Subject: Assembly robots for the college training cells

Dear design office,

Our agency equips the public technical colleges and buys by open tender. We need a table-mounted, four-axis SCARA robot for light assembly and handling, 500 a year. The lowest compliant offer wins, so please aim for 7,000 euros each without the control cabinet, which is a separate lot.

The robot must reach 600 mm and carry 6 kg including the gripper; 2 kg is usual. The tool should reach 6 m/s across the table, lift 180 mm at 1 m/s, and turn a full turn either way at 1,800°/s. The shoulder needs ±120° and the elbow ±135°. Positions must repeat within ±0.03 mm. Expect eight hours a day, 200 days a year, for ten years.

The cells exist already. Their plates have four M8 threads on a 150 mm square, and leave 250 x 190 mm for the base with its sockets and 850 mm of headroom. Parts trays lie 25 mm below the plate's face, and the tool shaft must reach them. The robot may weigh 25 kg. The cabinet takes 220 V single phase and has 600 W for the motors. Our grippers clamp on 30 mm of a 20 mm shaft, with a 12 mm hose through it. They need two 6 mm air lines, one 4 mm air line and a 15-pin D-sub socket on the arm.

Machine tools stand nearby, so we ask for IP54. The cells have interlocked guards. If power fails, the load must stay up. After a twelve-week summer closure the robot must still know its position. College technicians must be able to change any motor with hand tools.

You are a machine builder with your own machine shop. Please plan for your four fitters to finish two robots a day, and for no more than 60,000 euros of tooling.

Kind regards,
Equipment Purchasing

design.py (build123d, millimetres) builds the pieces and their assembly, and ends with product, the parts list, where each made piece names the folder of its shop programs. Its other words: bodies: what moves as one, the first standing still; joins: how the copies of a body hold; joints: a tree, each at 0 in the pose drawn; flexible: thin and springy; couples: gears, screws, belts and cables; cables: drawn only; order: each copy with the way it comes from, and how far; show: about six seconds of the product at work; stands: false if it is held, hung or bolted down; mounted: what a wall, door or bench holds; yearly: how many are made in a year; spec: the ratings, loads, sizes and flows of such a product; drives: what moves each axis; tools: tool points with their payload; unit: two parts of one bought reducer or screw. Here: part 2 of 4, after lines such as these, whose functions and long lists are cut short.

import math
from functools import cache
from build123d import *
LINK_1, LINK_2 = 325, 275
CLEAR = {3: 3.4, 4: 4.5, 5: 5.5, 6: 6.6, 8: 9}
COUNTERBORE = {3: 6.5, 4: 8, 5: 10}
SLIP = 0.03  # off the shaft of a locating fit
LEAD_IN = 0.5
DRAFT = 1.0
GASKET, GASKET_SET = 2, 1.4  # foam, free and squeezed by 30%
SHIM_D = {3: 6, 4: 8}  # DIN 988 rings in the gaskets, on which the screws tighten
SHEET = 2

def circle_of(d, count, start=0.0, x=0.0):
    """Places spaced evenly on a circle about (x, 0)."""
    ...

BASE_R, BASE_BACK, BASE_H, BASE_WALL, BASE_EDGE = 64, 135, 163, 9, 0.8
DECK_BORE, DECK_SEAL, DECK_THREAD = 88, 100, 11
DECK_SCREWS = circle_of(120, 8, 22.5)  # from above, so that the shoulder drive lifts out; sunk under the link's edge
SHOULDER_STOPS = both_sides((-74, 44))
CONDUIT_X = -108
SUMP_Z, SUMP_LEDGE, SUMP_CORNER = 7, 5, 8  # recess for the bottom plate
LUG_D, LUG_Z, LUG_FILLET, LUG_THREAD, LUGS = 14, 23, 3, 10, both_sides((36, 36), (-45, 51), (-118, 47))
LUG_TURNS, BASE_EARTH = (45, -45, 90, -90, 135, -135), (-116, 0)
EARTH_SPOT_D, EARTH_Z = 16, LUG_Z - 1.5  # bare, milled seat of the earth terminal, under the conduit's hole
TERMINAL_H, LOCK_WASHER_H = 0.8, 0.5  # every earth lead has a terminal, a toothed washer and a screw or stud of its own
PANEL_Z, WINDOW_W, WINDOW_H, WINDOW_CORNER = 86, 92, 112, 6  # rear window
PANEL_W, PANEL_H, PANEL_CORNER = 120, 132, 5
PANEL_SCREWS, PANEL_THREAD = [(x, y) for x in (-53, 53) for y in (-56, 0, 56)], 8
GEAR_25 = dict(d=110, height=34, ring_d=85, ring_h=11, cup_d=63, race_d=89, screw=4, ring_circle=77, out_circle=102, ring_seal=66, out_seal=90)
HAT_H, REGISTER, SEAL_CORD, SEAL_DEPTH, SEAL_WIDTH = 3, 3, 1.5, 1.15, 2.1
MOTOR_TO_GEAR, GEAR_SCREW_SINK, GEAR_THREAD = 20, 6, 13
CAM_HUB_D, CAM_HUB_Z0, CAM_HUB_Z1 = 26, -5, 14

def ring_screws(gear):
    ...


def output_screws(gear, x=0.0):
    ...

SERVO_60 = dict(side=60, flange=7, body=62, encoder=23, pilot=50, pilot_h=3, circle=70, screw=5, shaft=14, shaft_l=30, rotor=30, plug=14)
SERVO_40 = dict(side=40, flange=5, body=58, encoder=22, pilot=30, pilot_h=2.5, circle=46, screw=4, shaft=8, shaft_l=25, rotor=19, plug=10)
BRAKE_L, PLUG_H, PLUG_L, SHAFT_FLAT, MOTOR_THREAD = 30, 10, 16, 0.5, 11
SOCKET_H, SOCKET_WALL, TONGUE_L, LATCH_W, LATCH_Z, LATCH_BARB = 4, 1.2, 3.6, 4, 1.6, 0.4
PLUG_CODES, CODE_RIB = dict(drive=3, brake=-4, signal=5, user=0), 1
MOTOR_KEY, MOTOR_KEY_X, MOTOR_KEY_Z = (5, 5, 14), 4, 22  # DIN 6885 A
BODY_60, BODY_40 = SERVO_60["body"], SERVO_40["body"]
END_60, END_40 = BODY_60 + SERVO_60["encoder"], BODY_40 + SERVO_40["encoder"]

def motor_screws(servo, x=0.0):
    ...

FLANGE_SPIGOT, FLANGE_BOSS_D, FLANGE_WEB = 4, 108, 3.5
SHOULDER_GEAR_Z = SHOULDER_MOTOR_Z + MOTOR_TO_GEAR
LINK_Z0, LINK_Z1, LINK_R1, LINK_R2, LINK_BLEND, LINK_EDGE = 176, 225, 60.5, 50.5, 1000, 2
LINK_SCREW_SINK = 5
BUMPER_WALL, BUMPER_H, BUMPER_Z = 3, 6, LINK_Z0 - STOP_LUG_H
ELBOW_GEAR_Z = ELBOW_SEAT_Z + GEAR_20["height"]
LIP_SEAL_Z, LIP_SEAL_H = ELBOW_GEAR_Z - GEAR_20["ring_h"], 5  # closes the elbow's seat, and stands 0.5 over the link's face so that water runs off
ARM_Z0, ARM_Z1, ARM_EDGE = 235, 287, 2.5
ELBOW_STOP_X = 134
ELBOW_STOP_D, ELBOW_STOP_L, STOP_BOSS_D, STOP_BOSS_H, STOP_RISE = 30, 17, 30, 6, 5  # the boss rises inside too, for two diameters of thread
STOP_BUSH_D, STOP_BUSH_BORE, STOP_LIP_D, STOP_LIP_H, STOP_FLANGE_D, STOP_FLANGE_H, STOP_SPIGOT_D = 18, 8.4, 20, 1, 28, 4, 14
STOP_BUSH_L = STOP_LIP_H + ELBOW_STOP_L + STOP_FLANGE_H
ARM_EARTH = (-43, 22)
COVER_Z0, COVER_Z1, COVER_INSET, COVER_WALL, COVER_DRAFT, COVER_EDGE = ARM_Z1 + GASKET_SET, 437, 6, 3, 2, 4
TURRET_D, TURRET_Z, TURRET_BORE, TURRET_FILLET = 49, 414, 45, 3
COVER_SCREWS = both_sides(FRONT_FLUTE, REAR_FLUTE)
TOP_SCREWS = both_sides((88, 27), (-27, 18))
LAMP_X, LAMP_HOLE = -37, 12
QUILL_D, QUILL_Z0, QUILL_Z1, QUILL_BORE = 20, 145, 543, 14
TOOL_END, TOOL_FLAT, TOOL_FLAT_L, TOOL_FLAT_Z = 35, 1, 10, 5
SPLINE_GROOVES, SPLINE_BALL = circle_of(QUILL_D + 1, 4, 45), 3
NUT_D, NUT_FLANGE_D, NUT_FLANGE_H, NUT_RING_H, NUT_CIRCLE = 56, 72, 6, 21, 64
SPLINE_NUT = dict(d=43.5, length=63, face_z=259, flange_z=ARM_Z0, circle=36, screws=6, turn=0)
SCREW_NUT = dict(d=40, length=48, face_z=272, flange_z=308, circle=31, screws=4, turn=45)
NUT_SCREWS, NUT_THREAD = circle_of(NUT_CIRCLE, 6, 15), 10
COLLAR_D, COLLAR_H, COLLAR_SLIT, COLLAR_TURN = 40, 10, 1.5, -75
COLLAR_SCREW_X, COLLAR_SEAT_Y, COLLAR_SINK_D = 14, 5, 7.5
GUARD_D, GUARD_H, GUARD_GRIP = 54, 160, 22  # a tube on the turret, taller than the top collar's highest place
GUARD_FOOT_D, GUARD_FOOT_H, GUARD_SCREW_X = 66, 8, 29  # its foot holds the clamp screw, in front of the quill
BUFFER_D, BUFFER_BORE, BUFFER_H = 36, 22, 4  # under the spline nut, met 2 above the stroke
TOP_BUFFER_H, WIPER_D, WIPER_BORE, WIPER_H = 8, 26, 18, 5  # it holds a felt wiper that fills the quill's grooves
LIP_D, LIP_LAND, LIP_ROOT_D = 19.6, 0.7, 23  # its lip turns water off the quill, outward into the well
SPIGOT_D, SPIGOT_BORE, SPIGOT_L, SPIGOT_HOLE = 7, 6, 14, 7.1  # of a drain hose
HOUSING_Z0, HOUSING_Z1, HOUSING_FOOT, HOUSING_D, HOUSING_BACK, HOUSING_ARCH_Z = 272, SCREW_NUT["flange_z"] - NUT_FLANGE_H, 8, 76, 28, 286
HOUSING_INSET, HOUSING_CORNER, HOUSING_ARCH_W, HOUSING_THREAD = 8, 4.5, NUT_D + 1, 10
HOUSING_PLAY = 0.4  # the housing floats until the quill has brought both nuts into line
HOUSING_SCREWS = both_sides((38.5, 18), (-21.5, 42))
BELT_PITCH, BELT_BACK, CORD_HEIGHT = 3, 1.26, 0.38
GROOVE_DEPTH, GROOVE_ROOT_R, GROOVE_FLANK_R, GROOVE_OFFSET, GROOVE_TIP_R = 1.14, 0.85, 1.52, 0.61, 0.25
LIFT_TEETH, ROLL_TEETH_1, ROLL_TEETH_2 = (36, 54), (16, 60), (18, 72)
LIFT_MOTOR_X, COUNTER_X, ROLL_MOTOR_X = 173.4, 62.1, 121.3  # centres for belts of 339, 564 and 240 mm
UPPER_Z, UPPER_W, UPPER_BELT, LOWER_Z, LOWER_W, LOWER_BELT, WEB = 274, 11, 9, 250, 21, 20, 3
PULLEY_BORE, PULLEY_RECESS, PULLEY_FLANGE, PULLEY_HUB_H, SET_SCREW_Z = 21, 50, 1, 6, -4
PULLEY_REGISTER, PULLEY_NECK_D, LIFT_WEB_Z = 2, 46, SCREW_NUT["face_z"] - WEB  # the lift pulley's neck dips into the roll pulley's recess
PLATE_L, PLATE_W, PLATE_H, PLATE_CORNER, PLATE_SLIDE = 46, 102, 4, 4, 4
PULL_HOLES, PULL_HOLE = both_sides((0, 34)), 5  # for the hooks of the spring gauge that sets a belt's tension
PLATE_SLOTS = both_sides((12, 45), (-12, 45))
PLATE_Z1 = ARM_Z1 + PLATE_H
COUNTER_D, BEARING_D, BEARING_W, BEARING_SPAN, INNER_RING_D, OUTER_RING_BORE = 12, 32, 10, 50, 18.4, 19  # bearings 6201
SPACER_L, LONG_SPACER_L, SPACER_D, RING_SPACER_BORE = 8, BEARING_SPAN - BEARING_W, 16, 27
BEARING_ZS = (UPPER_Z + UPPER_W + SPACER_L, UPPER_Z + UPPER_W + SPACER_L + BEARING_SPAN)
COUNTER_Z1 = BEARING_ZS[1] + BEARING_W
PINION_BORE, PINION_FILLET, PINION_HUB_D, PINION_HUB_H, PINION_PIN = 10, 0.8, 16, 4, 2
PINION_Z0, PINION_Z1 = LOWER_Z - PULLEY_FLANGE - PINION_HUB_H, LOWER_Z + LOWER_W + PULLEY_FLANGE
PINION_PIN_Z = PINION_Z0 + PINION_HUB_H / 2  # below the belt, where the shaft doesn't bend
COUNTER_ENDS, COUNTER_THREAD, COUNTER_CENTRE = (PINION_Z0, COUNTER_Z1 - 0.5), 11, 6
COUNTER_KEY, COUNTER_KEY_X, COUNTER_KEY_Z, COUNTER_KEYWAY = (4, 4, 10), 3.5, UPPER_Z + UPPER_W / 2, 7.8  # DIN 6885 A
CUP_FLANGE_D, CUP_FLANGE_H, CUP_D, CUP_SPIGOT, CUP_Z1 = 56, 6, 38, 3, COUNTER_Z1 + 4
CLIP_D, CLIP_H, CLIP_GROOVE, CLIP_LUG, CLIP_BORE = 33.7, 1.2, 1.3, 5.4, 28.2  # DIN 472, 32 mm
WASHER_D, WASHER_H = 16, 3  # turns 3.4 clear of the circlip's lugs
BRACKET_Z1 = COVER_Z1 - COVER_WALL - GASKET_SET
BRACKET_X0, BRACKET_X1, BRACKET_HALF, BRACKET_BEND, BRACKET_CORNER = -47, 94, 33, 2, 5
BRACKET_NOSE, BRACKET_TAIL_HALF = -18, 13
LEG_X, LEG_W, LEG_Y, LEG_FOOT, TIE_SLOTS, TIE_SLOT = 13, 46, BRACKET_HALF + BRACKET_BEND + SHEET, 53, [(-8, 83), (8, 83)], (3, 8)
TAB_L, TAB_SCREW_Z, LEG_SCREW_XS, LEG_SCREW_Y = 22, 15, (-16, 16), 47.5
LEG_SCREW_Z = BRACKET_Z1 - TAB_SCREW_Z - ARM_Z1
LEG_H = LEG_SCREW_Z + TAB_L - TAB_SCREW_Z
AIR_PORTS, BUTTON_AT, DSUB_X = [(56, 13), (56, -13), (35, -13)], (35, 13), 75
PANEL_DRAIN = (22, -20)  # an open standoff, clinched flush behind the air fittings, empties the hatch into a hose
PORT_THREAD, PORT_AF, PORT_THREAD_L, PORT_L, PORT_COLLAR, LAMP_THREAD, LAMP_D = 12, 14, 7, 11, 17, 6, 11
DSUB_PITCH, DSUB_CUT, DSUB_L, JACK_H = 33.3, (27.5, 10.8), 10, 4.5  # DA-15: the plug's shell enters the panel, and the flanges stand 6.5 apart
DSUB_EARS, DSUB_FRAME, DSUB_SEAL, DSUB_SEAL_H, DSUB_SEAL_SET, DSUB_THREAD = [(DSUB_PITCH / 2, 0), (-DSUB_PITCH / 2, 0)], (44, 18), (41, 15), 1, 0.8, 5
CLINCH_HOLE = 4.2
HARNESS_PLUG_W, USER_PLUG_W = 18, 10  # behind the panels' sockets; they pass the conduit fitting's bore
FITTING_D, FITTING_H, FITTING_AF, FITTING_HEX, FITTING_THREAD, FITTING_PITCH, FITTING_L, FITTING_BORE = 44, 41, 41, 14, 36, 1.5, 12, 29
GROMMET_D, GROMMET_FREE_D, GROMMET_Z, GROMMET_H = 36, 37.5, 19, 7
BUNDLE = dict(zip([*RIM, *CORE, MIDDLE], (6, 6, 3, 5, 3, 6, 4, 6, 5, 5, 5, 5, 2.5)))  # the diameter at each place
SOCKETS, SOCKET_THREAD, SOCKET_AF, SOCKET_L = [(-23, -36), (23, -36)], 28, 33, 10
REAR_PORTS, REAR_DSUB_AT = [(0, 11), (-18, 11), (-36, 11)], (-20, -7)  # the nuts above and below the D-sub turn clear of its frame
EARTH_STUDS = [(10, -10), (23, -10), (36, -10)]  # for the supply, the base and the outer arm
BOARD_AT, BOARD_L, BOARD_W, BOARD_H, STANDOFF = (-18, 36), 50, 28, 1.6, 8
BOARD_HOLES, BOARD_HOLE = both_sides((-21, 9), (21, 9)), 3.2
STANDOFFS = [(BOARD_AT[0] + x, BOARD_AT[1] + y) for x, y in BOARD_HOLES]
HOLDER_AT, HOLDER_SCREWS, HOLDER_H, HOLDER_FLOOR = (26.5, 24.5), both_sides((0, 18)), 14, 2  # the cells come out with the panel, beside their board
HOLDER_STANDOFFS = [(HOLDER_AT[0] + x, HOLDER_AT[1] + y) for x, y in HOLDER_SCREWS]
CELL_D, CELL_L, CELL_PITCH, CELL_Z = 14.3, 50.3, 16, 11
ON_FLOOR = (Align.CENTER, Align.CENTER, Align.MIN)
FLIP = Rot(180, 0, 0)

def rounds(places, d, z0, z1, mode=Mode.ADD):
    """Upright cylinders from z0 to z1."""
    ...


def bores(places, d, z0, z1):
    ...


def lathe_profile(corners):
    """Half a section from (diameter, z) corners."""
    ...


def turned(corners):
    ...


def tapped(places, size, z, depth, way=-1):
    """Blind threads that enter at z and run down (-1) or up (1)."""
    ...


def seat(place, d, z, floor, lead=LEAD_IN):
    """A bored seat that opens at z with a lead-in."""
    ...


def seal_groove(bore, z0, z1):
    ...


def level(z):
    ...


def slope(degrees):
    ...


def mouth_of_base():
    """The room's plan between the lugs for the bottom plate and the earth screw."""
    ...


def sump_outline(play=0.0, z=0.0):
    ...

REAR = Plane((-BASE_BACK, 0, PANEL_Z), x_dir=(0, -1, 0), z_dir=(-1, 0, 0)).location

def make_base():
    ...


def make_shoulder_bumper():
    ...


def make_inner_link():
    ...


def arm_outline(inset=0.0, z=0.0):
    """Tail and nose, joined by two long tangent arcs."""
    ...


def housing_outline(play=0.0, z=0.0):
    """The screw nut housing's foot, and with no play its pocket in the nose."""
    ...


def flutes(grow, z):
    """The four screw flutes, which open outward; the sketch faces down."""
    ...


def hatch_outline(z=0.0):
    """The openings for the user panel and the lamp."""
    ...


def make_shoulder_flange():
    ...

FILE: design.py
def sleeve(outer, bore, length, edge=0.3):
    with BuildPart() as tube:
        rounds([(0, 0)], outer, 0, length)
        if edge:
            chamfer(tube.edges().filter_by(GeomType.CIRCLE), edge)
        bores([(0, 0)], bore, 0, length)
    return tube.part


def make_end_washer():
    """Bears on a cam, or on the countershaft's upper inner ring."""
    return sleeve(WASHER_D, CLEAR[5], WASHER_H, 0)


def make_shaft_spacer():
    return sleeve(SPACER_D, COUNTER_D + 0.1, SPACER_L)


def make_long_spacer():
    return sleeve(SPACER_D, COUNTER_D + 0.1, LONG_SPACER_L)


def make_ring_spacer():
    return sleeve(BEARING_D - 0.1, RING_SPACER_BORE, LONG_SPACER_L)


def bush_corners():
    """Stop bush, from under its screw's head up: lip, the sleeve's seat, flange and spigot."""
    c, spigot, under, top = LEAD_IN, STOP_SPIGOT_D - SLIP, STOP_BUSH_L - STOP_FLANGE_H, STOP_BUSH_L + REGISTER
    return [(STOP_LIP_D - 2 * c, 0), (STOP_LIP_D, c), (STOP_LIP_D, STOP_LIP_H), (STOP_BUSH_D, STOP_LIP_H), (STOP_BUSH_D, under), (STOP_FLANGE_D, under),
            (STOP_FLANGE_D, STOP_BUSH_L), (spigot, STOP_BUSH_L), (spigot, top - c), (spigot - 2 * c, top)]


def make_stop_bush():
    """The screw clamps its flange on the arm's boss, and its spigot takes the shear."""
    return turned([(STOP_BUSH_BORE, 0), *bush_corners(), (STOP_BUSH_BORE, STOP_BUSH_L + REGISTER)])


def make_stop_sleeve():
    """Stretched over the bush's lip."""
    return sleeve(ELBOW_STOP_D, STOP_BUSH_D, ELBOW_STOP_L, 0)


def top_buffer_corners():
    """The outside from below, and the inside from below: the wiper's room and the lip."""
    outside = [(COLLAR_D, 0), (COLLAR_D, TOP_BUFFER_H)]
    inside = [(WIPER_D, 0), (WIPER_D, WIPER_H), (LIP_ROOT_D, WIPER_H), (LIP_D, TOP_BUFFER_H - LIP_LAND), (LIP_D, TOP_BUFFER_H)]
    return outside, inside


def make_top_buffer():
    outside, inside = top_buffer_corners()
    return turned([*outside, *inside[::-1]])


def make_buffer():
    return sleeve(BUFFER_D, BUFFER_BORE, BUFFER_H, 0)


ACROSS = Rot(-90, 0, 0)


def make_stop_collar():
    with BuildPart() as collar:
        rounds([(0, 0)], COLLAR_D, 0, COLLAR_H)
        bores([(0, 0)], QUILL_D, 0, COLLAR_H)
        chamfer(collar.edges().filter_by(GeomType.CIRCLE), LEAD_IN)
        Box(COLLAR_D, COLLAR_SLIT, COLLAR_H, align=(Align.MIN, Align.CENTER, Align.MIN), mode=Mode.SUBTRACT)
        with Locations(Pos(COLLAR_SCREW_X, 0, COLLAR_H / 2) * ACROSS):
            bores([(0, 0)], 4, -COLLAR_D, 0)
            bores([(0, 0)], CLEAR[4], 0, COLLAR_D)
            bores([(0, 0)], COLLAR_SINK_D, COLLAR_SEAT_Y, COLLAR_D)
    return collar.part


def make_top_collar():
    """The stop collar, with its bore tapped."""
    return make_stop_collar()


def make_collar_guard():
    """Keeps fingers from the gap between top collar and turret; slit all along, so that its foot closes on the turret's taper."""
    c, bore = LEAD_IN, TURRET_D + 0.01
    with BuildPart() as guard:
        revolve(lathe_profile([(bore + 2 * GUARD_GRIP * slope(DRAFT), 0), (GUARD_FOOT_D - 2 * c, 0), (GUARD_FOOT_D, c), (GUARD_FOOT_D, GUARD_FOOT_H - c),
                               (GUARD_FOOT_D - 2 * c, GUARD_FOOT_H), (GUARD_D, GUARD_FOOT_H), (GUARD_D, GUARD_H - c), (GUARD_D - 2 * c, GUARD_H),
                               (bore + 2 * c, GUARD_H), (bore, GUARD_H - c), (bore, GUARD_GRIP)]), Axis.Z)
        Box(GUARD_FOOT_D, COLLAR_SLIT, GUARD_H, align=(Align.MIN, Align.CENTER, Align.MIN), mode=Mode.SUBTRACT)
        with Locations(Pos(GUARD_SCREW_X, 0, GUARD_FOOT_H / 2) * ACROSS):
            bores([(0, 0)], 3, -GUARD_FOOT_D, 0)
            bores([(0, 0)], CLEAR[3], 0, GUARD_FOOT_D)
            bores([(0, 0)], COUNTERBORE[3], COLLAR_SEAT_Y, GUARD_FOOT_D)
    return guard.part


def cup_corners():
    """Countershaft housing, from its plate's face up."""
    c, spigot, top = LEAD_IN, SERVO_40["pilot"] - SLIP, CUP_Z1 - PLATE_Z1
    outside = [(spigot - 2 * c, -CUP_SPIGOT), (spigot, c - CUP_SPIGOT), (spigot, 0), (CUP_FLANGE_D, 0), (CUP_FLANGE_D, CUP_FLANGE_H),
               (CUP_D, CUP_FLANGE_H), (CUP_D, top - c), (CUP_D - 2 * c, top)]
    floor = BEARING_ZS[0] - PLATE_Z1
    inside = [(BEARING_D + 2 * c, top), (BEARING_D, top - c), (BEARING_D, floor), (RING_SPACER_BORE, floor), (RING_SPACER_BORE, -CUP_SPIGOT)]
    return outside, inside


def make_bearing_housing():
    with BuildPart() as cup:
        revolve(lathe_profile(sum(cup_corners(), [])), Axis.Z)
        bores([(0, 0)], CLIP_D, COUNTER_Z1 - PLATE_Z1, COUNTER_Z1 - PLATE_Z1 + CLIP_GROOVE)
        bores(motor_screws(SERVO_40), CLEAR[4], 0, CUP_FLANGE_H)
    return cup.part


# ---- Pulleys


def pulley_d(teeth):
    """Over the tips, which lie under the belt's cords."""
    return round(teeth * BELT_PITCH / math.pi - 2 * CORD_HEIGHT, 2)


@cache
def toothed_outline(teeth):
    """Round 3GT grooves: a root arc between two flank arcs, and rounded tips."""
    tip = pulley_d(teeth) / 2
    root, flank = Vector(tip - GROOVE_DEPTH + GROOVE_ROOT_R, 0), Vector(tip, -GROOVE_OFFSET)
    apart, radius = GROOVE_FLANK_R + GROOVE_TIP_R, tip - GROOVE_TIP_R
    turn = math.degrees(math.acos((flank.length**2 + radius**2 - apart**2) / (2 * flank.length * radius)))
    blend = flank.normalized().rotate(Axis.Z, turn) * radius
    joint, mouth, crest = root + (root - flank).normalized() * GROOVE_ROOT_R, flank + (blend - flank).normalized() * GROOVE_FLANK_R, blend.normalized() * tip
    with BuildLine() as pitch:
        mirror([RadiusArc(joint, mouth, GROOVE_FLANK_R), RadiusArc(mouth, crest, -GROOVE_TIP_R)], Plane.XZ)
        ThreePointArc(joint, (tip - GROOVE_DEPTH, 0), (joint.X, -joint.Y))
        RadiusArc(crest, Vector(crest.X, -crest.Y).rotate(Axis.Z, 360 / teeth), -tip)
    with BuildSketch() as outline:
        make_face([at * edge for at in PolarLocations(0, teeth) for edge in pitch.edges()])
    return outline.sketch


def toothed(teeth, width):
    extrude(toothed_outline(teeth), width, dir=(0, 0, 1))


def keyway(key, reach, z0, z1):
    with Locations((0, 0, z0)):
        Box(reach, key[1], z1 - z0, align=(Align.MIN, Align.CENTER, Align.MIN), mode=Mode.SUBTRACT)


def make_lift_pulley():
    """A cup that centres on the screw nut's end."""
    low = LIFT_WEB_Z - UPPER_Z
    with BuildPart() as pulley:
        toothed(LIFT_TEETH[1], UPPER_W)
        rounds([(0, 0)], PULLEY_NECK_D, low, 0)
        seat((0, 0), SCREW_NUT["d"], UPPER_W, low + WEB)
        bores([(0, 0)], PULLEY_BORE, low, low + WEB)
        bores(circle_of(SCREW_NUT["circle"], SCREW_NUT["screws"], SCREW_NUT["turn"]), CLEAR[5], low, low + WEB)
    return pulley.part


def make_roll_pulley():
    """A bell over the spline nut's bearing, centred on the nut's end."""
    face = SPLINE_NUT["face_z"] - LOWER_Z
    with BuildPart() as pulley:
        toothed(ROLL_TEETH_2[1], LOWER_W)
        bores([(0, 0)], PULLEY_RECESS, face + WEB, LOWER_W)
        bores([(0, 0)], NUT_D + 2, 0, face - PULLEY_REGISTER)
        seat((0, 0), SPLINE_NUT["d"], face - PULLEY_REGISTER, face)
        bores([(0, 0)], PULLEY_BORE, 0, face + WEB)
        bores(circle_of(SPLINE_NUT["circle"], SPLINE_NUT["screws"]), CLEAR[5], face, face + WEB)
    return pulley.part


def make_counter_pulley():
    with BuildPart() as pulley:
        toothed(ROLL_TEETH_1[1], UPPER_W)
        seat((0, 0), COUNTER_D, 0, UPPER_W)
        keyway(COUNTER_KEY, COUNTER_KEYWAY, 0, UPPER_W)
    return pulley.part


def make_key(size):
    """DIN 6885 A, lying along z, its foot on x = 0."""
    height, width, length = size
    with BuildPart() as key:
        with BuildSketch(Plane.YZ):
            SlotOverall(length, width, rotation=90)
        extrude(amount=height)
    return key.part


def make_countershaft():
    """The pinion is bonded and pinned under its collar; the counter pulley and both bearings are clamped on it from above."""
    low, high = COUNTER_ENDS
    with BuildPart() as shaft:
        rounds([(0, 0)], SPACER_D, PINION_Z1, UPPER_Z)
        rounds([(0, 0)], PINION_BORE - SLIP, low, PINION_Z1)
        fillet(shaft.edges().filter_by_position(Axis.Z, PINION_Z1, PINION_Z1).sort_by(SortBy.RADIUS)[0], PINION_FILLET)
        rounds([(0, 0)], COUNTER_D, UPPER_Z, high)
        chamfer(shaft.edges().group_by(Axis.Z)[0] + shaft.edges().group_by(Axis.Z)[-1], LEAD_IN)
        with Locations((COUNTER_KEY_X, 0, COUNTER_KEY_Z)):
            add(make_key(COUNTER_KEY), mode=Mode.SUBTRACT)
        pin_hole(PINION_PIN_Z)
        tapped([(0, 0)], 5, high, COUNTER_THREAD)
        with Locations((0, 0, high)):
            CounterSinkHole(2, COUNTER_CENTRE / 2, COUNTER_THREAD, 60)
    return shaft.part


def pin_hole(z):
    with Locations(Pos(0, 0, z) * Rot(0, 90, 0)):
        Cylinder(PINION_PIN / 2, 2 * PINION_HUB_D, mode=Mode.SUBTRACT)


def flanged(teeth, width):
    toothed(teeth, width)
    for z in (-PULLEY_FLANGE, width):
        rounds([(0, 0)], round(pulley_d(teeth) + 5), z, z + PULLEY_FLANGE)


def make_pinion():
    """A stock pulley with two flanges and a cross-drilled hub; its lead-in clears the shaft's fillet."""
    with BuildPart() as pulley:
        flanged(ROLL_TEETH_2[0], LOWER_W)
        rounds([(0, 0)], PINION_HUB_D, PINION_Z0 - LOWER_Z, -PULLEY_FLANGE)
        seat((0, 0), PINION_BORE, PINION_Z1 - LOWER_Z, PINION_Z0 - LOWER_Z, PINION_FILLET)
        pin_hole(PINION_PIN_Z - LOWER_Z)
    return pulley.part


def make_motor_pulley(teeth):
    """A stock pulley with two flanges and two set screws in its hub."""
    with BuildPart() as pulley:
        flanged(teeth, UPPER_W)
        rounds([(0, 0)], 2 * SERVO_40["shaft"], -PULLEY_FLANGE - PULLEY_HUB_H, -PULLEY_FLANGE)
        bores([(0, 0)], SERVO_40["shaft"], -PULLEY_FLANGE - PULLEY_HUB_H, UPPER_W + PULLEY_FLANGE)
        with Locations([Pos(0, 0, SET_SCREW_Z) * Rot(0, 0, turn) * Rot(0, 90, 0) for turn in (0, 90)]):
            bores([(0, 0)], 3, 0, SERVO_40["shaft"])
    return pulley.part


def belt_outline(teeth, span, grow):
    r0, r1 = (pulley_d(n) / 2 + grow for n in teeth)
    x = (r0 - r1) / span
    y = math.sqrt(1 - x * x)
    with BuildSketch() as loop:
        with BuildLine():
            small = ThreePointArc((r0 * x, r0 * y), (-r0, 0), (r0 * x, -r0 * y))
            large = ThreePointArc((span + r1 * x, -r1 * y), (span + r1, 0), (span + r1 * x, r1 * y))
            Line(small @ 1, large @ 0)
            Line(large @ 1, small @ 0)
        make_face()
    return loop.sketch


def make_belt(teeth, span, width):
    """The corded back of a toothed belt; its teeth are left off"""
    with BuildPart() as belt:
        extrude(belt_outline(teeth, span, BELT_BACK), width, dir=(0, 0, 1))
        extrude(belt_outline(teeth, span, 0), width, dir=(0, 0, 1), mode=Mode.SUBTRACT)
    return belt.part


# ---- Screw nut housing


def make_nut_housing():
    height = HOUSING_Z1 - HOUSING_Z0
    foot = housing_outline(HOUSING_PLAY).moved(Location((-LINK_2, 0)))
    with BuildPart() as housing:
        extrude(foot, HOUSING_FOOT, dir=(0, 0, 1))
        rounds([(0, 0)], HOUSING_D, 0, height)
        seat((0, 0), NUT_D, height, 0)
        # the lift belt leaves under an arch
        Box(HOUSING_D, HOUSING_ARCH_W, HOUSING_ARCH_Z - HOUSING_Z0, align=(Align.MAX, Align.CENTER, Align.MIN), mode=Mode.SUBTRACT)
        bores([(0, 0)], HOUSING_ARCH_W, 0, HOUSING_ARCH_Z - HOUSING_Z0)
        tapped(NUT_SCREWS, 4, height, NUT_THREAD)
        bores(HOUSING_SCREWS, CLEAR[4], 0, HOUSING_FOOT)
    return housing.part


# ---- Sheet pieces and gaskets


def holes(places, d):
    with Locations(places):
        Circle(d / 2, mode=Mode.SUBTRACT)


def dsub_cutout(place, turn):
    with Locations(Pos(*place) * Rot(0, 0, turn)):
        RectangleRounded(*DSUB_CUT, 2, mode=Mode.SUBTRACT)
        holes(DSUB_EARS, CLEAR[3])


def tension_plate_outline():
    with BuildSketch() as plan:
        RectangleRounded(PLATE_L, PLATE_W, PLATE_CORNER)
        with Locations(PLATE_SLOTS):
            SlotCenterToCenter(PLATE_SLIDE, CLEAR[4], mode=Mode.SUBTRACT)
        holes(PULL_HOLES, PULL_HOLE)
    return plan.sketch


def make_tension_plate():
    with BuildPart() as plate:
        extrude(tension_plate_outline(), PLATE_H)
        seat((0, 0), SERVO_40["pilot"], PLATE_H, 0)
        bores(motor_screws(SERVO_40), 4, 0, PLATE_H)
    return plate.part


def rear_panel_outline():
    with BuildSketch() as plan:
        RectangleRounded(PANEL_W, PANEL_H, PANEL_CORNER)
        holes(PANEL_SCREWS, CLEAR[4])
        holes(SOCKETS, SOCKET_THREAD + 0.4)
        holes(REAR_PORTS, PORT_THREAD + 0.4)
        holes(EARTH_STUDS, 4)
        holes([*STANDOFFS, *HOLDER_STANDOFFS], CLINCH_HOLE)
        dsub_cutout(REAR_DSUB_AT, 0)
    return plan.sketch


def make_rear_panel():
    with BuildPart() as panel:
        extrude(rear_panel_outline(), SHEET)
    return panel.part


def rear_gasket_outline():
    with BuildSketch() as plan:
        RectangleRounded(PANEL_W, PANEL_H, PANEL_CORNER)
        RectangleRounded(WINDOW_W, WINDOW_H, WINDOW_CORNER, mode=Mode.SUBTRACT)
        holes(PANEL_SCREWS, SHIM_D[4])
    return plan.sketch


def bottom_plate_outline():
    edge = sump_outline(0.5)
    with BuildSketch() as plan:
        add(edge)
        holes(LUGS, CLEAR[4])
    return plan.sketch


def make_bottom_plate():
    with BuildPart() as plate:
        extrude(bottom_plate_outline(), SHEET)
    return plate.part


def bottom_gasket_outline():
    edge, mouth = sump_outline(0.5), mouth_of_base()
    with BuildSketch() as plan:
        add(edge)
        add(mouth, mode=Mode.SUBTRACT)
        holes(LUGS, SHIM_D[4])
    return plan.sketch


def deck_outline():
    """The bracket's top, which narrows behind the conduit."""
    half = [(BRACKET_X0, BRACKET_TAIL_HALF), (BRACKET_NOSE, BRACKET_HALF), (BRACKET_X1, BRACKET_HALF)]
    with BuildSketch() as plan:
        Polygon(*[(x, -y) for x, y in half], *half[::-1], align=None)
        fillet(plan.vertices(), BRACKET_CORNER)
    return plan.sketch


def cover_gasket_outline():
    edge, hatch = deck_outline(), hatch_outline()
    with BuildSketch() as plan:
        add(edge)
        add(hatch, mode=Mode.SUBTRACT)
        holes(TOP_SCREWS, SHIM_D[3])
    return plan.sketch


def rim_gasket_outline():
    """The cover's footprint, with a pad under each screw."""
    edge, room, pads = arm_outline(COVER_INSET), arm_outline(COVER_INSET + COVER_WALL), flutes(COVER_WALL, 0)
    with BuildSketch() as opening:
        add(room)
        add(pads, mode=Mode.SUBTRACT)
    with BuildSketch() as plan:
        add(edge)
        add(opening.sketch, mode=Mode.SUBTRACT)
        holes(COVER_SCREWS, SHIM_D[4])
    return plan.sketch


def make_gasket(outline):
    with BuildPart() as gasket:
        extrude(outline, GASKET, dir=(0, 0, 1))
    return gasket.part


def user_panel_outline():
    edge = deck_outline()
    with BuildSketch() as plan:
        add(edge)
        holes([(0, 0)], FITTING_THREAD + 0.4)
        holes([*AIR_PORTS, BUTTON_AT], PORT_THREAD + 0.4)
        holes([(LAMP_X, 0)], LAMP_THREAD + 0.4)
        holes(TOP_SCREWS, CLINCH_HOLE)
        holes([PANEL_DRAIN], SPIGOT_HOLE)
        dsub_cutout((DSUB_X, 0), 90)
    return plan.sketch


def bent_corner(section, inner, outer):
    for corner, radius in ((inner, BRACKET_BEND), (outer, BRACKET_BEND + SHEET)):
        fillet(section.vertices().sort_by_distance(corner)[0], radius)


def make_cable_bracket():
    """The user panel over the elbow motor, with a tab for each leg; z = 0 is its top."""
    inner = LEG_Y - SHEET
    with BuildPart() as bracket:
        with BuildSketch(Plane.YZ.offset(LEG_X)) as tabs:
            Polygon((BRACKET_HALF - 1, 0), (BRACKET_HALF - 1, -SHEET), (inner, -SHEET), (inner, -TAB_L), (LEG_Y, -TAB_L), (LEG_Y, 0), align=None)
            bent_corner(tabs, (inner, -SHEET), (LEG_Y, 0))
            mirror(about=Plane.YZ)
        extrude(amount=LEG_W / 2, both=True)
        extrude(user_panel_outline(), SHEET, dir=(0, 0, -1))
        with BuildSketch(Plane.XZ):
            with Locations([(LEG_X + x, -TAB_SCREW_Z) for x in LEG_SCREW_XS]):
                Circle(CLINCH_HOLE / 2)
        extrude(amount=LEG_Y, both=True, mode=Mode.SUBTRACT)
    return bracket.part


def make_bracket_leg():
    """An angle whose foot points along +y; z = 0 is under the foot."""
    with BuildPart() as leg:
        with BuildSketch(Plane.YZ) as section:
            Polygon((LEG_Y, 0), (LEG_FOOT, 0), (LEG_FOOT, SHEET), (LEG_Y + SHEET, SHEET), (LEG_Y + SHEET, LEG_H), (LEG_Y, LEG_H), align=None)
            bent_corner(section, (LEG_Y + SHEET, SHEET), (LEG_Y, 0))
        extrude(amount=LEG_W / 2, both=True)
        bores([(x, LEG_SCREW_Y) for x in LEG_SCREW_XS], CLEAR[4], 0, SHEET)
        with BuildSketch(Plane.XZ):
            with Locations([(x, LEG_SCREW_Z) for x in LEG_SCREW_XS]):
                Circle(CLEAR[3] / 2)
            with Locations(TIE_SLOTS):
                SlotOverall(TIE_SLOT[1], TIE_SLOT[0], rotation=90)
        extrude(amount=-LEG_FOOT, mode=Mode.SUBTRACT)
    return leg.part


def make_battery_board():
    with BuildPart() as board:
        Box(BOARD_L, BOARD_W, BOARD_H, align=ON_FLOOR)
        bores(BOARD_HOLES, BOARD_HOLE, 0, BOARD_H)
    return board.part


# ---- Bought: strain wave gears; z = 0 is the rigid ring's face


def roller_row(gear, play):
    """The crossed rollers, as a ridge on the inner ring."""
    d, middle = gear["race_d"] + play, (gear["ring_h"] + gear["height"] - HAT_H) / 2
    return [(d, gear["ring_h"]), (d, middle - 3 - play / 2), (d + 6 + play, middle), (d, middle + 3 + play / 2)]


def make_circular_spline(gear):
    """The rigid ring, with the inner ring of the output bearing."""
    d, cup, top = gear["ring_d"] - SLIP, gear["cup_d"], gear["height"] - HAT_H - 1.5
    with BuildPart() as ring:
        revolve(lathe_profile([(cup + 0.1, 0), (d - 1, 0), (d, LEAD_IN), (d, gear["ring_h"]), *roller_row(gear, 0), (gear["race_d"], top), (cup + 2, top),
                               (cup + 2, gear["ring_h"]), (cup + 0.1, gear["ring_h"])]), Axis.Z)
        seal_groove(gear["ring_seal"], 0, SEAL_DEPTH)
        bores(ring_screws(gear), gear["screw"], 0, GEAR_THREAD)
    return ring.part


def make_output_ring(gear):
    """The outer ring of the crossed roller bearing."""
    d, top = gear["d"] - SLIP, gear["height"] - HAT_H
    with BuildPart() as ring:
        revolve(lathe_profile([*roller_row(gear, 0.06), (gear["race_d"] + 0.06, top), (d, top), (d, gear["ring_h"])]), Axis.Z)
        bores(output_screws(gear), gear["screw"], top - GEAR_THREAD, top)
    return ring.part


def make_flexspline(gear):
    d, cup, top = gear["d"] - SLIP, gear["cup_d"], gear["height"]
    brim, rim = top - HAT_H, gear["race_d"] - 4
    with BuildPart() as hat:
        revolve(lathe_profile([(cup - 1, 1), (cup, 1), (cup, brim), (d, brim), (d, top - LEAD_IN), (d - 1, top), (rim, top), (rim, brim + 0.6), (cup - 1, brim + 0.6)]), Axis.Z)
        seal_groove(gear["out_seal"], top - SEAL_DEPTH, top)
        bores(output_screws(gear), CLEAR[gear["screw"]], brim, top)
    return hat.part


def make_wave_generator(gear):
    """The cam with its thin ball bearing; the motor's shaft bottoms in its hub."""
    d, end = gear["cup_d"] - 1.06, SERVO_60["shaft_l"] - MOTOR_TO_GEAR
    with BuildPart() as cam:
        revolve(lathe_profile([(0, CAM_HUB_Z0), (CAM_HUB_D, CAM_HUB_Z0), (CAM_HUB_D, 4), (d - 16, 4), (d - 16, 2), (d, 2), (d, gear["ring_h"]), (d - 16, gear["ring_h"]),
                               (d - 16, gear["ring_h"] - 2), (CAM_HUB_D, gear["ring_h"] - 2), (CAM_HUB_D, CAM_HUB_Z1), (0, CAM_HUB_Z1)]), Axis.Z)
        seat((0, 0), SERVO_60["shaft"], CAM_HUB_Z0, end)
        bores([(0, 0)], CLEAR[5], end, CAM_HUB_Z1)
        with Locations((0, 0, CAM_HUB_Z0)):
            Box(MOTOR_KEY_X + MOTOR_KEY[0] + 0.3, MOTOR_KEY[1], end - CAM_HUB_Z0, align=(Align.MIN, Align.CENTER, Align.MIN), mode=Mode.SUBTRACT)
    return cam.part


def make_lip_seal(gear):
    """Its case is pressed into the gear's seat, down on the output ring; its lip runs on the rigid ring."""
    case, lip, heel = gear["d"] + 0.1, gear["ring_d"] - 0.6, gear["race_d"] + 2
    return turned([(heel, 0), (case - 1, 0), (case, LEAD_IN), (case, LIP_SEAL_H), (lip, LIP_SEAL_H), (lip, LIP_SEAL_H - 1), (heel, LIP_SEAL_H / 2)])

# ---- Bought: servo motors; z = 0 is the mounting face, the shaft points up


def servo_outline(servo, z):
    """Square, with the corners scooped out for the mounting screws."""
    with BuildSketch(level(z)) as plan:
        Rectangle(servo["side"], servo["side"])
        with PolarLocations(servo["circle"] / 2 + 5, 4, 45):
            SlotCenterToCenter(10, COUNTERBORE[servo["screw"]] + 0.4, mode=Mode.SUBTRACT)
    return plan.sketch


def plug_at(servo, end, side):
    """The middle of the plug that sits just ahead of this depth."""
    return Vector(-(servo["side"] + PLUG_H) / 2, side * (servo["plug"] / 2 + 1), 2 + PLUG_L / 2 - end)


def socket_face(servo, end, side):
    return Pos(plug_at(servo, end, side)) * Rot(0, -90, 0) * Pos(0, 0, SOCKET_H - PLUG_H / 2)


def tongue(width, play):
    """One cut corner keys the plug."""
    with BuildSketch() as plan:
        Rectangle(PLUG_L - 2 * (SOCKET_WALL + play), width - 2 * (SOCKET_WALL + play))
        chamfer(plan.vertices().group_by(Axis.X)[0].sort_by(Axis.Y)[0], 2)
    return plan.sketch


def add_header(width, face, code):
    with BuildPart() as socket:
        with Locations((0, 0, -SOCKET_H)):
            Box(PLUG_L, width, SOCKET_H, align=ON_FLOOR)
        extrude(tongue(width, 0), TONGUE_L, dir=(0, 0, -1), mode=Mode.SUBTRACT)
        with Locations((0, 0, -TONGUE_L)):
            Box(LATCH_W + 0.4, width, TONGUE_L - LATCH_Z, align=ON_FLOOR, mode=Mode.SUBTRACT)
        with Locations((PLUG_CODES[code], 0, -TONGUE_L)):
            Box(CODE_RIB, width - 2 * SOCKET_WALL, TONGUE_L, align=ON_FLOOR)
    add(face * socket.part)


def add_socket(servo, end, side, code):
    add_header(servo["plug"], socket_face(servo, end, side), code)


def header_behind(depth):
    """The face of the header on the back of a panel socket."""
    return Pos(0, 0, -depth - SOCKET_H) * FLIP


def make_plug(width, code):
    """Two barbs latch in the socket's windows; z = 0 is the socket's face."""
    root = width / 2 - SOCKET_WALL - SLIP
    with BuildPart() as plug:
        Box(PLUG_L, width, PLUG_H - SOCKET_H, align=ON_FLOOR)
        chamfer(plug.edges().filter_by(Axis.X).group_by(Axis.Z)[-1], 1.5)
        extrude(tongue(width, SLIP), TONGUE_L, dir=(0, 0, -1))
        with BuildSketch(Plane.YZ):
            Polygon((-root, -TONGUE_L), (root, -TONGUE_L), (root + LATCH_BARB, -LATCH_Z), (-root - LATCH_BARB, -LATCH_Z), align=None)
        extrude(amount=LATCH_W / 2, both=True)
        with Locations((PLUG_CODES[code], 0, -TONGUE_L)):
            Box(CODE_RIB + 0.2, width, TONGUE_L, align=ON_FLOOR, mode=Mode.SUBTRACT)
    return plug.part


def make_stator(servo):
    with BuildPart() as case:
        with BuildSketch():
            RectangleRounded(servo["side"], servo["side"], servo["side"] / 10)
            holes(motor_screws(servo), CLEAR[servo["screw"]])
        extrude(amount=-servo["flange"])
        extrude(servo_outline(servo, -servo["flange"]), servo["flange"] - servo["body"])
        rounds([(0, 0)], servo["pilot"] - SLIP, 0, servo["pilot_h"])
        bores([(0, 0)], servo["shaft"] + SLIP, -servo["body"], servo["pilot_h"])
        bores([(0, 0)], servo["rotor"] + 0.6, 9.95 - servo["body"], -11.95)
        add_socket(servo, servo["body"], 1, "drive")
    return case.part


def make_rotor(servo, extra=0.0):
    d = servo["shaft"] - SLIP / 2
    with BuildPart() as rotor:
        rounds([(0, 0)], d, -servo["body"] - extra - 8, servo["shaft_l"])
        chamfer(rotor.edges().group_by(Axis.Z)[-1], LEAD_IN)
        rounds([(0, 0)], servo["rotor"], 10 - servo["body"], -12)
        if servo is SERVO_60:
            with Locations((MOTOR_KEY_X, 0, MOTOR_KEY_Z)):
                add(make_key(MOTOR_KEY), mode=Mode.SUBTRACT)
            bores([(0, 0)], 5, servo["shaft_l"] - 12, servo["shaft_l"])
        else:
            with Locations((servo["shaft"] / 2 - SHAFT_FLAT, 0, 8)):
                Box(d, d, servo["shaft_l"], align=(Align.MIN, Align.CENTER, Align.MIN), mode=Mode.SUBTRACT)
    return rotor.part


def make_encoder(servo, extra=0.0):
    z = -servo["body"] - extra
    with BuildPart() as encoder:
        extrude(servo_outline(servo, z), -servo["encoder"])
        bores([(0, 0)], servo["shaft"] + 1, z - 9, z)
        add_socket(servo, servo["encoder"] - z, -1, "signal")
    return encoder.part


def make_brake():
    z = -SERVO_40["body"]
    with BuildPart() as brake:
        extrude(servo_outline(SERVO_40, z), -BRAKE_L)
        bores([(0, 0)], SERVO_40["shaft"] + 0.2, z - BRAKE_L, z)
        add_socket(SERVO_40, BRAKE_L - z, 1, "brake")
    return brake.part


# ---- Bought: ball screw spline


def make_quill():
    """Four spline grooves; the screw's shallow track is left off"""
    length = QUILL_Z1 - QUILL_Z0
    with BuildPart() as quill:
        rounds([(0, 0)], QUILL_D - 0.01, 0, length)
        chamfer(quill.edges().filter_by(GeomType.CIRCLE), LEAD_IN)
        bores([(0, 0)], QUILL_BORE, 0, length)
        bores(SPLINE_GROOVES, SPLINE_BALL, 0, length)
        with Locations((QUILL_D / 2 - TOOL_FLAT, 0, TOOL_FLAT_Z)):
            Box(QUILL_D, QUILL_D, TOOL_FLAT_L, align=(Align.MIN, Align.CENTER, Align.MIN), mode=Mode.SUBTRACT)
    return quill.part


def ball_rows(nut, play):
    """The two rows of a nut's support bearing; z = 0 is its flange's outer face."""
    d = nut["d"] - SLIP + play
    return [corner for z in (5, NUT_RING_H - 5) for corner in ((d, z - 2 - play / 2), (d + 4 + play, z), (d, z + 2 + play / 2))]


def nut_face(nut):
    """From the flange's outer face to the pulley's seat."""
    return abs(nut["face_z"] - nut["flange_z"])


def make_nut(nut):
    d, face = nut["d"] - SLIP, nut_face(nut)
    end = face - nut["length"]
    with BuildPart() as body:
        revolve(lathe_profile([(QUILL_D + SLIP, end), (d, end), *ball_rows(nut, 0), (d, face - LEAD_IN), (d - 1, face), (QUILL_D + SLIP, face)]), Axis.Z)
        bores(circle_of(nut["circle"], nut["screws"], nut["turn"]), 5, face - 8, face)
        if nut is SPLINE_NUT:
            rounds(SPLINE_GROOVES, SPLINE_BALL - SLIP, end + 5, face - 10)
    return body.part


def make_nut_ring(nut):
    bore, d = nut["d"] + SLIP, NUT_D - SLIP
    with BuildPart() as ring:
        revolve(lathe_profile([(bore, 0), *ball_rows(nut, 2 * SLIP), (bore, NUT_RING_H), (d - 1, NUT_RING_H), (d, NUT_RING_H - LEAD_IN), (d, NUT_FLANGE_H),
                               (NUT_FLANGE_D, NUT_FLANGE_H), (NUT_FLANGE_D, 0)]), Axis.Z)
        bores(NUT_SCREWS, CLEAR[4], 0, NUT_FLANGE_H)
    return ring.part


# ---- Bought: panel parts; z = 0 is the panel's outer face


def hexagon(across, z0, z1, mode=Mode.ADD):
    with BuildSketch(level(z0)) as plan:
        RegularPolygon(across / 2, 6, major_radius=False)
    extrude(plan.sketch, z1 - z0, mode=mode)


def make_lock_nut(thread, across, height):
    with BuildPart() as nut:
        hexagon(across, 0, height)
        bores([(0, 0)], thread, 0, height)
    return nut.part


def make_conduit_fitting():
    with BuildPart() as fitting:
        hexagon(FITTING_AF, 0, FITTING_HEX)
        rounds([(0, 0)], FITTING_D, 0, FITTING_HEX, Mode.INTERSECT)
        rounds([(0, 0)], FITTING_D, FITTING_HEX, FITTING_H)
        rounds([(0, 0)], FITTING_THREAD, -FITTING_L, 0)
        bores([(0, 0)], FITTING_BORE, -FITTING_L, FITTING_H)
        bores([(0, 0)], GROMMET_D, GROMMET_Z, FITTING_H)
        seal_groove(FITTING_THREAD, 0, SEAL_DEPTH)
    return fitting.part


def make_harness_grommet():
    """Grips and seals each lead, under the conduit's end."""
    with BuildPart() as grommet:
        rounds([(0, 0)], GROMMET_FREE_D, 0, GROMMET_H)
        for place, d in BUNDLE.items():
            bores([place], d, 0, GROMMET_H)
    return grommet.part


def make_air_port(tube):
    with BuildPart() as port:
        hexagon(PORT_AF, 0, 6)
        rounds([(0, 0)], PORT_COLLAR, 0, 2)
        revolve(lathe_profile([(0, -PORT_L), (10, -PORT_L), (10, -PORT_THREAD_L), (PORT_THREAD, -PORT_THREAD_L), (PORT_THREAD, 12), (8, 12), (8, 15), (11, 15), (11, 17), (0, 17)]), Axis.Z)
        bores([(0, 0)], tube, -PORT_L, 17)
        seal_groove(PORT_THREAD, 0, SEAL_DEPTH)
    return port.part


def make_button():
    with BuildPart() as button:
        revolve(lathe_profile([(0, -PORT_L), (10, -PORT_L), (10, -PORT_THREAD_L), (PORT_THREAD, -PORT_THREAD_L), (PORT_THREAD, 0), (18, 0), (18, 6), (15, 7), (15, 12), (13, 13), (0, 13)]), Axis.Z)
        seal_groove(PORT_THREAD, 0, SEAL_DEPTH)
    return button.part


def make_lamp():
    with BuildPart() as lamp:
        rounds([(0, 0)], LAMP_D, 0, 9)
        fillet(lamp.edges().group_by(Axis.Z)[-1], 3)
        rounds([(0, 0)], LAMP_THREAD, -PORT_THREAD_L, 0)
        rounds([(0, 0)], LAMP_THREAD - 2, -PORT_L, 0)
        seal_groove(LAMP_THREAD, 0, SEAL_DEPTH)
    return lamp.part


def make_dsub():
    """DA-15, fitted from behind the panel."""
    floor = -SHEET - DSUB_SEAL_SET
    with BuildPart() as socket:
        with BuildSketch(level(-SHEET)):
            RectangleRounded(*DSUB_FRAME, 3)
        extrude(amount=-2.5)
        with BuildSketch(level(-SHEET)):
            RectangleRounded(*DSUB_SEAL, 1.5)
        extrude(amount=-DSUB_SEAL_SET, mode=Mode.SUBTRACT)
        rounds(DSUB_EARS, 5.5, floor - DSUB_THREAD - 1, floor)
        with BuildSketch(level(-DSUB_L)) as shell:
            Trapezoid(25.3, 8, 80)
            fillet(shell.vertices(), 2.2)
        extrude(amount=DSUB_L + 4)
        bores([((k - 3.5) * 2.74, -1.42) for k in range(8)] + [((k - 3) * 2.74, 1.42) for k in range(7)], 1.1, 0, 4)
        bores(DSUB_EARS, 3, floor - DSUB_THREAD, floor)
        add_header(USER_PLUG_W, header_behind(DSUB_L), "user")
    return socket.part


def make_dsub_gasket():
    with BuildPart() as gasket:
        with BuildSketch():
            RectangleRounded(*DSUB_SEAL, 1.5)
            dsub_cutout((0, 0), 0)
        extrude(amount=DSUB_SEAL_H)
    return gasket.part


def make_jack_screw():
    with BuildPart() as screw:
        hexagon(5, 0, JACK_H)
        rounds([(0, 0)], 3, -6, 0)
        bores([(0, 0)], 2.5, 1, JACK_H)
    return screw.part


def make_round_socket(contacts, code, keys):
    """A circular socket for the cabinet's cable, with so many keys."""
    with BuildPart() as socket:
        revolve(lathe_profile([(0, -SOCKET_L), (SOCKET_THREAD, -SOCKET_L), (SOCKET_THREAD, 0), (34, 0), (34, 3), (27, 3), (27, 17), (23, 17), (23, 8), (0, 8)]), Axis.Z)
        with Locations((0, 0, 8)), PolarLocations(11, keys, 90):
            Box(2, 2, 9, align=ON_FLOOR)
        bores(circle_of(17, contacts - 8) + circle_of(8, 8), 1.4, 4, 8)
        seal_groove(SOCKET_THREAD, 0, SEAL_DEPTH)
        add_header(HARNESS_PLUG_W, header_behind(SOCKET_L), code)
    return socket.part


def make_cell_holder():
    """Two troughs whose walls clip the cells."""
    with BuildPart() as holder:
        Box(2 * CELL_PITCH + 1, CELL_L + 4, HOLDER_H, align=ON_FLOOR)
        with Locations([Pos(side * CELL_PITCH / 2, 0, CELL_Z) * ACROSS for side in (1, -1)]):
            Cylinder(CELL_D / 2, CELL_L, mode=Mode.SUBTRACT)
        bores(HOLDER_SCREWS, CLINCH_HOLE + 0.2, 0, HOLDER_FLOOR)
        bores(HOLDER_SCREWS, COUNTERBORE[3], HOLDER_FLOOR, HOLDER_H)
    return holder.part


def make_cell():
    with BuildPart() as cell:
        rounds([(0, 0)], CELL_D, 0, CELL_L - 1.2)
        chamfer(cell.edges().filter_by(GeomType.CIRCLE), 0.4)
        rounds([(0, 0)], 5.1, 0, CELL_L)
    return cell.part


# ---- Bought: standard parts

CAP_HEADS = {3: (5.5, 2.5), 4: (7, 3), 5: (8.5, 4), 6: (10, 5), 8: (13, 6)}  # head and key of ISO 4762
BUTTON_HEADS = {3: (5.7, 2), 4: (7.6, 2.5), 5: (9.5, 3)}  # ISO 7380


def shank(size, length):
    tip = min(0.12 * size, 0.6)
    return [(0, -length), (size - 2 * tip, -length), (size, tip - length), (size, 0)]


@cache
def make_cap_screw(size, length):
    head, key = CAP_HEADS[size]
    with BuildPart() as screw:
        revolve(lathe_profile([*shank(size, length), (head, 0), (head, 0.9 * size), (0.9 * head, size), (0, size)]), Axis.Z)
        hexagon(key, 0.45 * size, size, Mode.SUBTRACT)
    return screw.part


@cache
def make_button_screw(size, length):
    (head, key), h = BUTTON_HEADS[size], 0.55 * size
    with BuildPart() as screw:
        with BuildSketch(Plane.XZ):
            with BuildLine():
                rim = Polyline((0.21 * head, h), (0, h), *[(d / 2, z) for d, z in shank(size, length)], (head / 2, 0), (head / 2, 0.15 * h))
                RadiusArc(rim @ 1, rim @ 0, -0.6 * head)
            make_face()
        revolve(axis=Axis.Z)
        hexagon(key, 0.4 * h, h, Mode.SUBTRACT)
    return screw.part


def make_set_screw(size, length):
    with BuildPart() as screw:
        revolve(lathe_profile([*shank(size, length), (0, 0)]), Axis.Z)
        hexagon(size / 2, -0.39 * length, 0, Mode.SUBTRACT)
    return screw.part


def make_o_ring(bore, cord):
    with BuildPart() as ring:
        Torus((bore + cord) / 2, cord / 2)
    return ring.part


def make_shim(size):
    return sleeve(SHIM_D[size], size + 0.1, GASKET_SET, 0)


def make_stud():
    return turned([(0, 0), (4, 0), (4, 11.5), (3.1, 12), (0, 12)])


def make_clinch_nut():
    return turned([(3, -0.9), (CLINCH_HOLE, -0.9), (CLINCH_HOLE, 0), (6.3, 0), (6.3, 1.5), (3, 1.5)])


def make_circlip():
    with BuildPart() as clip:
        with BuildSketch():
            Circle(CLIP_D / 2)
            with Locations((0.4, 0)):
                Circle(CLIP_BORE / 2, mode=Mode.SUBTRACT)
            lugs = [circle_of(CLIP_D - CLIP_LUG, 1, turn)[0] for turn in (24, -24)]
            with Locations(lugs):
                Circle(CLIP_LUG / 2 - 0.01)
            holes(lugs, 2.5)
            Rectangle(CLIP_D, 6, align=(Align.MIN, Align.CENTER), mode=Mode.SUBTRACT)
        extrude(amount=CLIP_H)
    return clip.part


# ---- Places; the arm points along -Y

ROBOT = Rot(0, 0, -90)
ELBOW = ROBOT * Pos(LINK_1, 0)
NOSE = ELBOW * Pos(LINK_2, 0)
SHOULDER_GEAR, ELBOW_GEAR = ROBOT * Pos(0, 0, SHOULDER_GEAR_Z), ELBOW * Pos(0, 0, ELBOW_GEAR_Z) * FLIP
SHOULDER_MOTOR, ELBOW_MOTOR = (gear * Pos(0, 0, -MOTOR_TO_GEAR) for gear in (SHOULDER_GEAR, ELBOW_GEAR))
LIFT_MOTOR, ROLL_MOTOR = (ELBOW * Pos(x, 0, PLATE_Z1) * FLIP for x in (LIFT_MOTOR_X, ROLL_MOTOR_X))
LIFT_CASE, ROLL_CASE = LIFT_MOTOR * Rot(0, 0, 90), ROLL_MOTOR * Rot(0, 0, -90)  # their plugs face the left and the right flank
COUNTER, ELBOW_STOP = ELBOW * Pos(COUNTER_X, 0), ELBOW * Pos(ELBOW_STOP_X, 0, ARM_Z0 - STOP_BOSS_H - STOP_BUSH_L)
SPLINE_FLANGE, SCREW_FLANGE = NOSE * Pos(0, 0, SPLINE_NUT["flange_z"]), NOSE * Pos(0, 0, SCREW_NUT["flange_z"]) * FLIP
COLLARS = [NOSE * Pos(0, 0, z) * Rot(0, 0, COLLAR_TURN) for z in (QUILL_Z0 + TOOL_END, QUILL_Z1 - COLLAR_H)]
NUT_CAP = NOSE * Pos(0, 0, SCREW_NUT["flange_z"])
USER_PANEL, REAR_PANEL = ELBOW * Pos(0, 0, BRACKET_Z1), ROBOT * REAR * Pos(0, 0, GASKET_SET + SHEET)
DSUBS = (USER_PANEL * Pos(DSUB_X, 0) * Rot(0, 0, 90), REAR_PANEL * Pos(*REAR_DSUB_AT))
LEGS = [ELBOW * Pos(LEG_X, 0, ARM_Z1) * Rot(0, 0, turn) for turn in (0, 180)]
TAB_HOLES = [leg * Pos(x, LEG_Y, LEG_SCREW_Z) * ACROSS for leg in LEGS for x in LEG_SCREW_XS]
PORTS = [USER_PANEL * Pos(*p) for p in AIR_PORTS] + [REAR_PANEL * Pos(*p) for p in REAR_PORTS]
BOARD = REAR_PANEL * Pos(*BOARD_AT, -STANDOFF) * Rot(0, 180, 0)
FITTINGS, PANEL_PARTS = (ROBOT * Pos(CONDUIT_X, 0, BASE_H), USER_PANEL), [*PORTS, USER_PANEL * Pos(*BUTTON_AT)]
SQUEEZE, BEHIND = (GASKET - GASKET_SET) / 2, Pos(0, 0, -SHEET) * FLIP
EARTHS, PANEL_EARTHS = [ROBOT * Pos(*BASE_EARTH, EARTH_Z), ELBOW * Pos(*ARM_EARTH, ARM_Z1)], [REAR_PANEL * Pos(*at) * BEHIND for at in EARTH_STUDS]
HOLDER = REAR_PANEL * Pos(*HOLDER_AT) * BEHIND


def down(frame, places, z, piece):
    """Copies that stand as drawn: a screw points down."""
    return [frame * Pos(x, y, z) * piece for x, y in places]


def up(frame, places, z, piece):
    return [frame * Pos(x, y, z) * FLIP * piece for x, y in places]


def each(frames, piece, offset=Location()):
    return [frame * offset * piece for frame in frames]


if __name__ == "__main__":
    gears, arm_motors = (SHOULDER_GEAR, ELBOW_GEAR), (SHOULDER_MOTOR, ELBOW_MOTOR)
    small_pulleys = [ELBOW * Pos(x, 0, UPPER_Z) for x in (LIFT_MOTOR_X, ROLL_MOTOR_X)]
    washers = [*(gear * Pos(0, 0, CAM_HUB_Z1) for gear in gears), COUNTER * Pos(0, 0, COUNTER_Z1)]
    set_screws = [Rot(0, 0, turn) * Pos(SERVO_40["shaft"] / 2 - flat + 4, 0, SET_SCREW_Z) * Rot(0, 90, 0) for turn, flat in ((0, SHAFT_FLAT), (90, 0))]
    seal_z = SEAL_DEPTH / 2
    small_motors = (LIFT_CASE, ROLL_CASE)
    on_earth = Pos(0, 0, TERMINAL_H + LOCK_WASHER_H)
    assembly = Compound(children=[
        ROBOT * make_base(),  # Base-1
        ROBOT * Pos(0, 0, SUMP_Z - GASKET_SET - SQUEEZE) * make_gasket(bottom_gasket_outline()),  # Bottom gasket-1
        ROBOT * Pos(0, 0, SUMP_Z - GASKET_SET - SHEET) * make_bottom_plate(),  # Bottom plate-1
        *down(ROBOT, LUGS, SUMP_Z - GASKET_SET, make_shim(4)) + down(ROBOT * REAR, PANEL_SCREWS, 0, make_shim(4)) + down(ELBOW, COVER_SCREWS, ARM_Z1, make_shim(4)),  # Gasket shim
        *up(ROBOT, LUGS, SUMP_Z - GASKET_SET - SHEET, make_button_screw(4, 12)),  # Bottom screw
        HOLDER * make_cell_holder(),  # Cell holder-1
        *up(REAR_PANEL, HOLDER_STANDOFFS, 0, sleeve(CLINCH_HOLE, 3, SHEET + HOLDER_FLOOR, 0)),  # Holder standoff
        *down(HOLDER, HOLDER_SCREWS, HOLDER_FLOOR, make_button_screw(3, 4)),  # Holder screw
        *each([HOLDER * Pos(side * CELL_PITCH / 2, -CELL_L / 2, CELL_Z) * ACROSS for side in (1, -1)], make_cell()),  # Cell
        ROBOT * REAR * Pos(0, 0, -SQUEEZE) * make_gasket(rear_gasket_outline()),  # Rear gasket-1
        REAR_PANEL * Pos(0, 0, -SHEET) * make_rear_panel(),  # Rear panel-1
        *down(REAR_PANEL, PANEL_SCREWS, 0, make_button_screw(4, 10)),  # Panel screw
        REAR_PANEL * Pos(*SOCKETS[0]) * make_round_socket(20, "drive", 1),  # Power socket-1
        REAR_PANEL * Pos(*SOCKETS[1]) * make_round_socket(26, "signal", 3),  # Signal socket-1
        REAR_PANEL * Pos(*SOCKETS[0]) * header_behind(SOCKET_L) * make_plug(HARNESS_PLUG_W, "drive"),  # Harness plug-1
        REAR_PANEL * Pos(*SOCKETS[1]) * header_behind(SOCKET_L) * make_plug(HARNESS_PLUG_W, "signal"),  # Signal plug-1
        *down(REAR_PANEL, SOCKETS, seal_z, make_o_ring(SOCKET_THREAD, SEAL_CORD)),  # Socket O-ring
        *up(REAR_PANEL, SOCKETS, -SHEET, make_lock_nut(SOCKET_THREAD, SOCKET_AF, 4)),  # Socket nut
        *up(REAR_PANEL, EARTH_STUDS, 0, make_stud()),  # Earth stud
        *each(EARTHS + PANEL_EARTHS, sleeve(8, 4.3, TERMINAL_H, 0)),  # Earth terminal
        *each(EARTHS + PANEL_EARTHS, sleeve(8, 4.3, LOCK_WASHER_H, 0), Pos(0, 0, TERMINAL_H)),  # Toothed washer
        *each(EARTHS, make_cap_screw(4, 10), on_earth),  # Earth screw
        *each(PANEL_EARTHS, make_lock_nut(4, 7, 3.2), on_earth),  # Earth nut
        *up(REAR_PANEL, STANDOFFS, 0, sleeve(CLINCH_HOLE, 3, STANDOFF, 0)),  # Standoff
        BOARD * make_battery_board(),  # Battery board-1
        *down(BOARD, BOARD_HOLES, BOARD_H, make_button_screw(3, 6)),  # Board screw
        *down(ROBOT, SHOULDER_STOPS, BASE_H, make_cap_screw(8, 12)),  # Shoulder stop
        ROBOT * Pos(0, 0, BASE_H - seal_z) * make_o_ring(DECK_SEAL, SEAL_CORD),  # Deck O-ring-1
        SHOULDER_MOTOR * make_shoulder_flange(),  # Shoulder flange-1
        *down(ROBOT, DECK_SCREWS, BASE_H + FLANGE_WEB, make_cap_screw(5, 12)),  # Deck screw
        *each(arm_motors, make_stator(SERVO_60)),  # Arm motor
        *each(arm_motors, make_rotor(SERVO_60)),  # Arm motor rotor
        *each(arm_motors, make_encoder(SERVO_60)),  # Arm motor encoder
        *each(arm_motors, make_o_ring(SERVO_60["pilot"], SEAL_CORD), Pos(0, 0, seal_z)),  # Motor O-ring
        *each(arm_motors, make_plug(SERVO_60["plug"], "drive"), socket_face(SERVO_60, BODY_60, 1)),  # Arm motor plug
        *each(arm_motors, make_plug(SERVO_60["plug"], "signal"), socket_face(SERVO_60, END_60, -1)),  # Arm encoder plug
        *each(arm_motors, make_key(MOTOR_KEY), Pos(MOTOR_KEY_X, 0, MOTOR_KEY_Z)),  # Motor key
        *[s for motor in arm_motors for s in up(motor, motor_screws(SERVO_60), -SERVO_60["flange"], make_cap_screw(5, 16))],  # Arm motor screw
        SHOULDER_GEAR * make_circular_spline(GEAR_25),  # Shoulder circular spline-1
        SHOULDER_GEAR * make_output_ring(GEAR_25),  # Shoulder output bearing-1
        SHOULDER_GEAR * make_flexspline(GEAR_25),  # Shoulder flexspline-1
        SHOULDER_GEAR * make_wave_generator(GEAR_25),  # Shoulder wave generator-1
        SHOULDER_GEAR * Pos(0, 0, seal_z) * make_o_ring(GEAR_25["ring_seal"], SEAL_CORD),  # Shoulder inner O-ring-1
        SHOULDER_GEAR * Pos(0, 0, GEAR_25["height"] - seal_z) * make_o_ring(GEAR_25["out_seal"], SEAL_CORD),  # Shoulder outer O-ring-1
        *up(SHOULDER_MOTOR, ring_screws(GEAR_25), GEAR_SCREW_SINK, make_cap_screw(4, 25)),  # Shoulder gear screw
        *each(washers, make_end_washer()),  # End washer
        *each(washers[:2], make_cap_screw(5, 16), Pos(0, 0, WASHER_H)),  # Cam screw
        ROBOT * make_inner_link(),  # Inner link-1
        ROBOT * Pos(0, 0, BUMPER_Z) * make_shoulder_bumper(),  # Shoulder bumper-1
        *down(ROBOT, output_screws(GEAR_25), LINK_Z1 - LINK_SCREW_SINK, make_cap_screw(4, 20)),  # Shoulder link screw
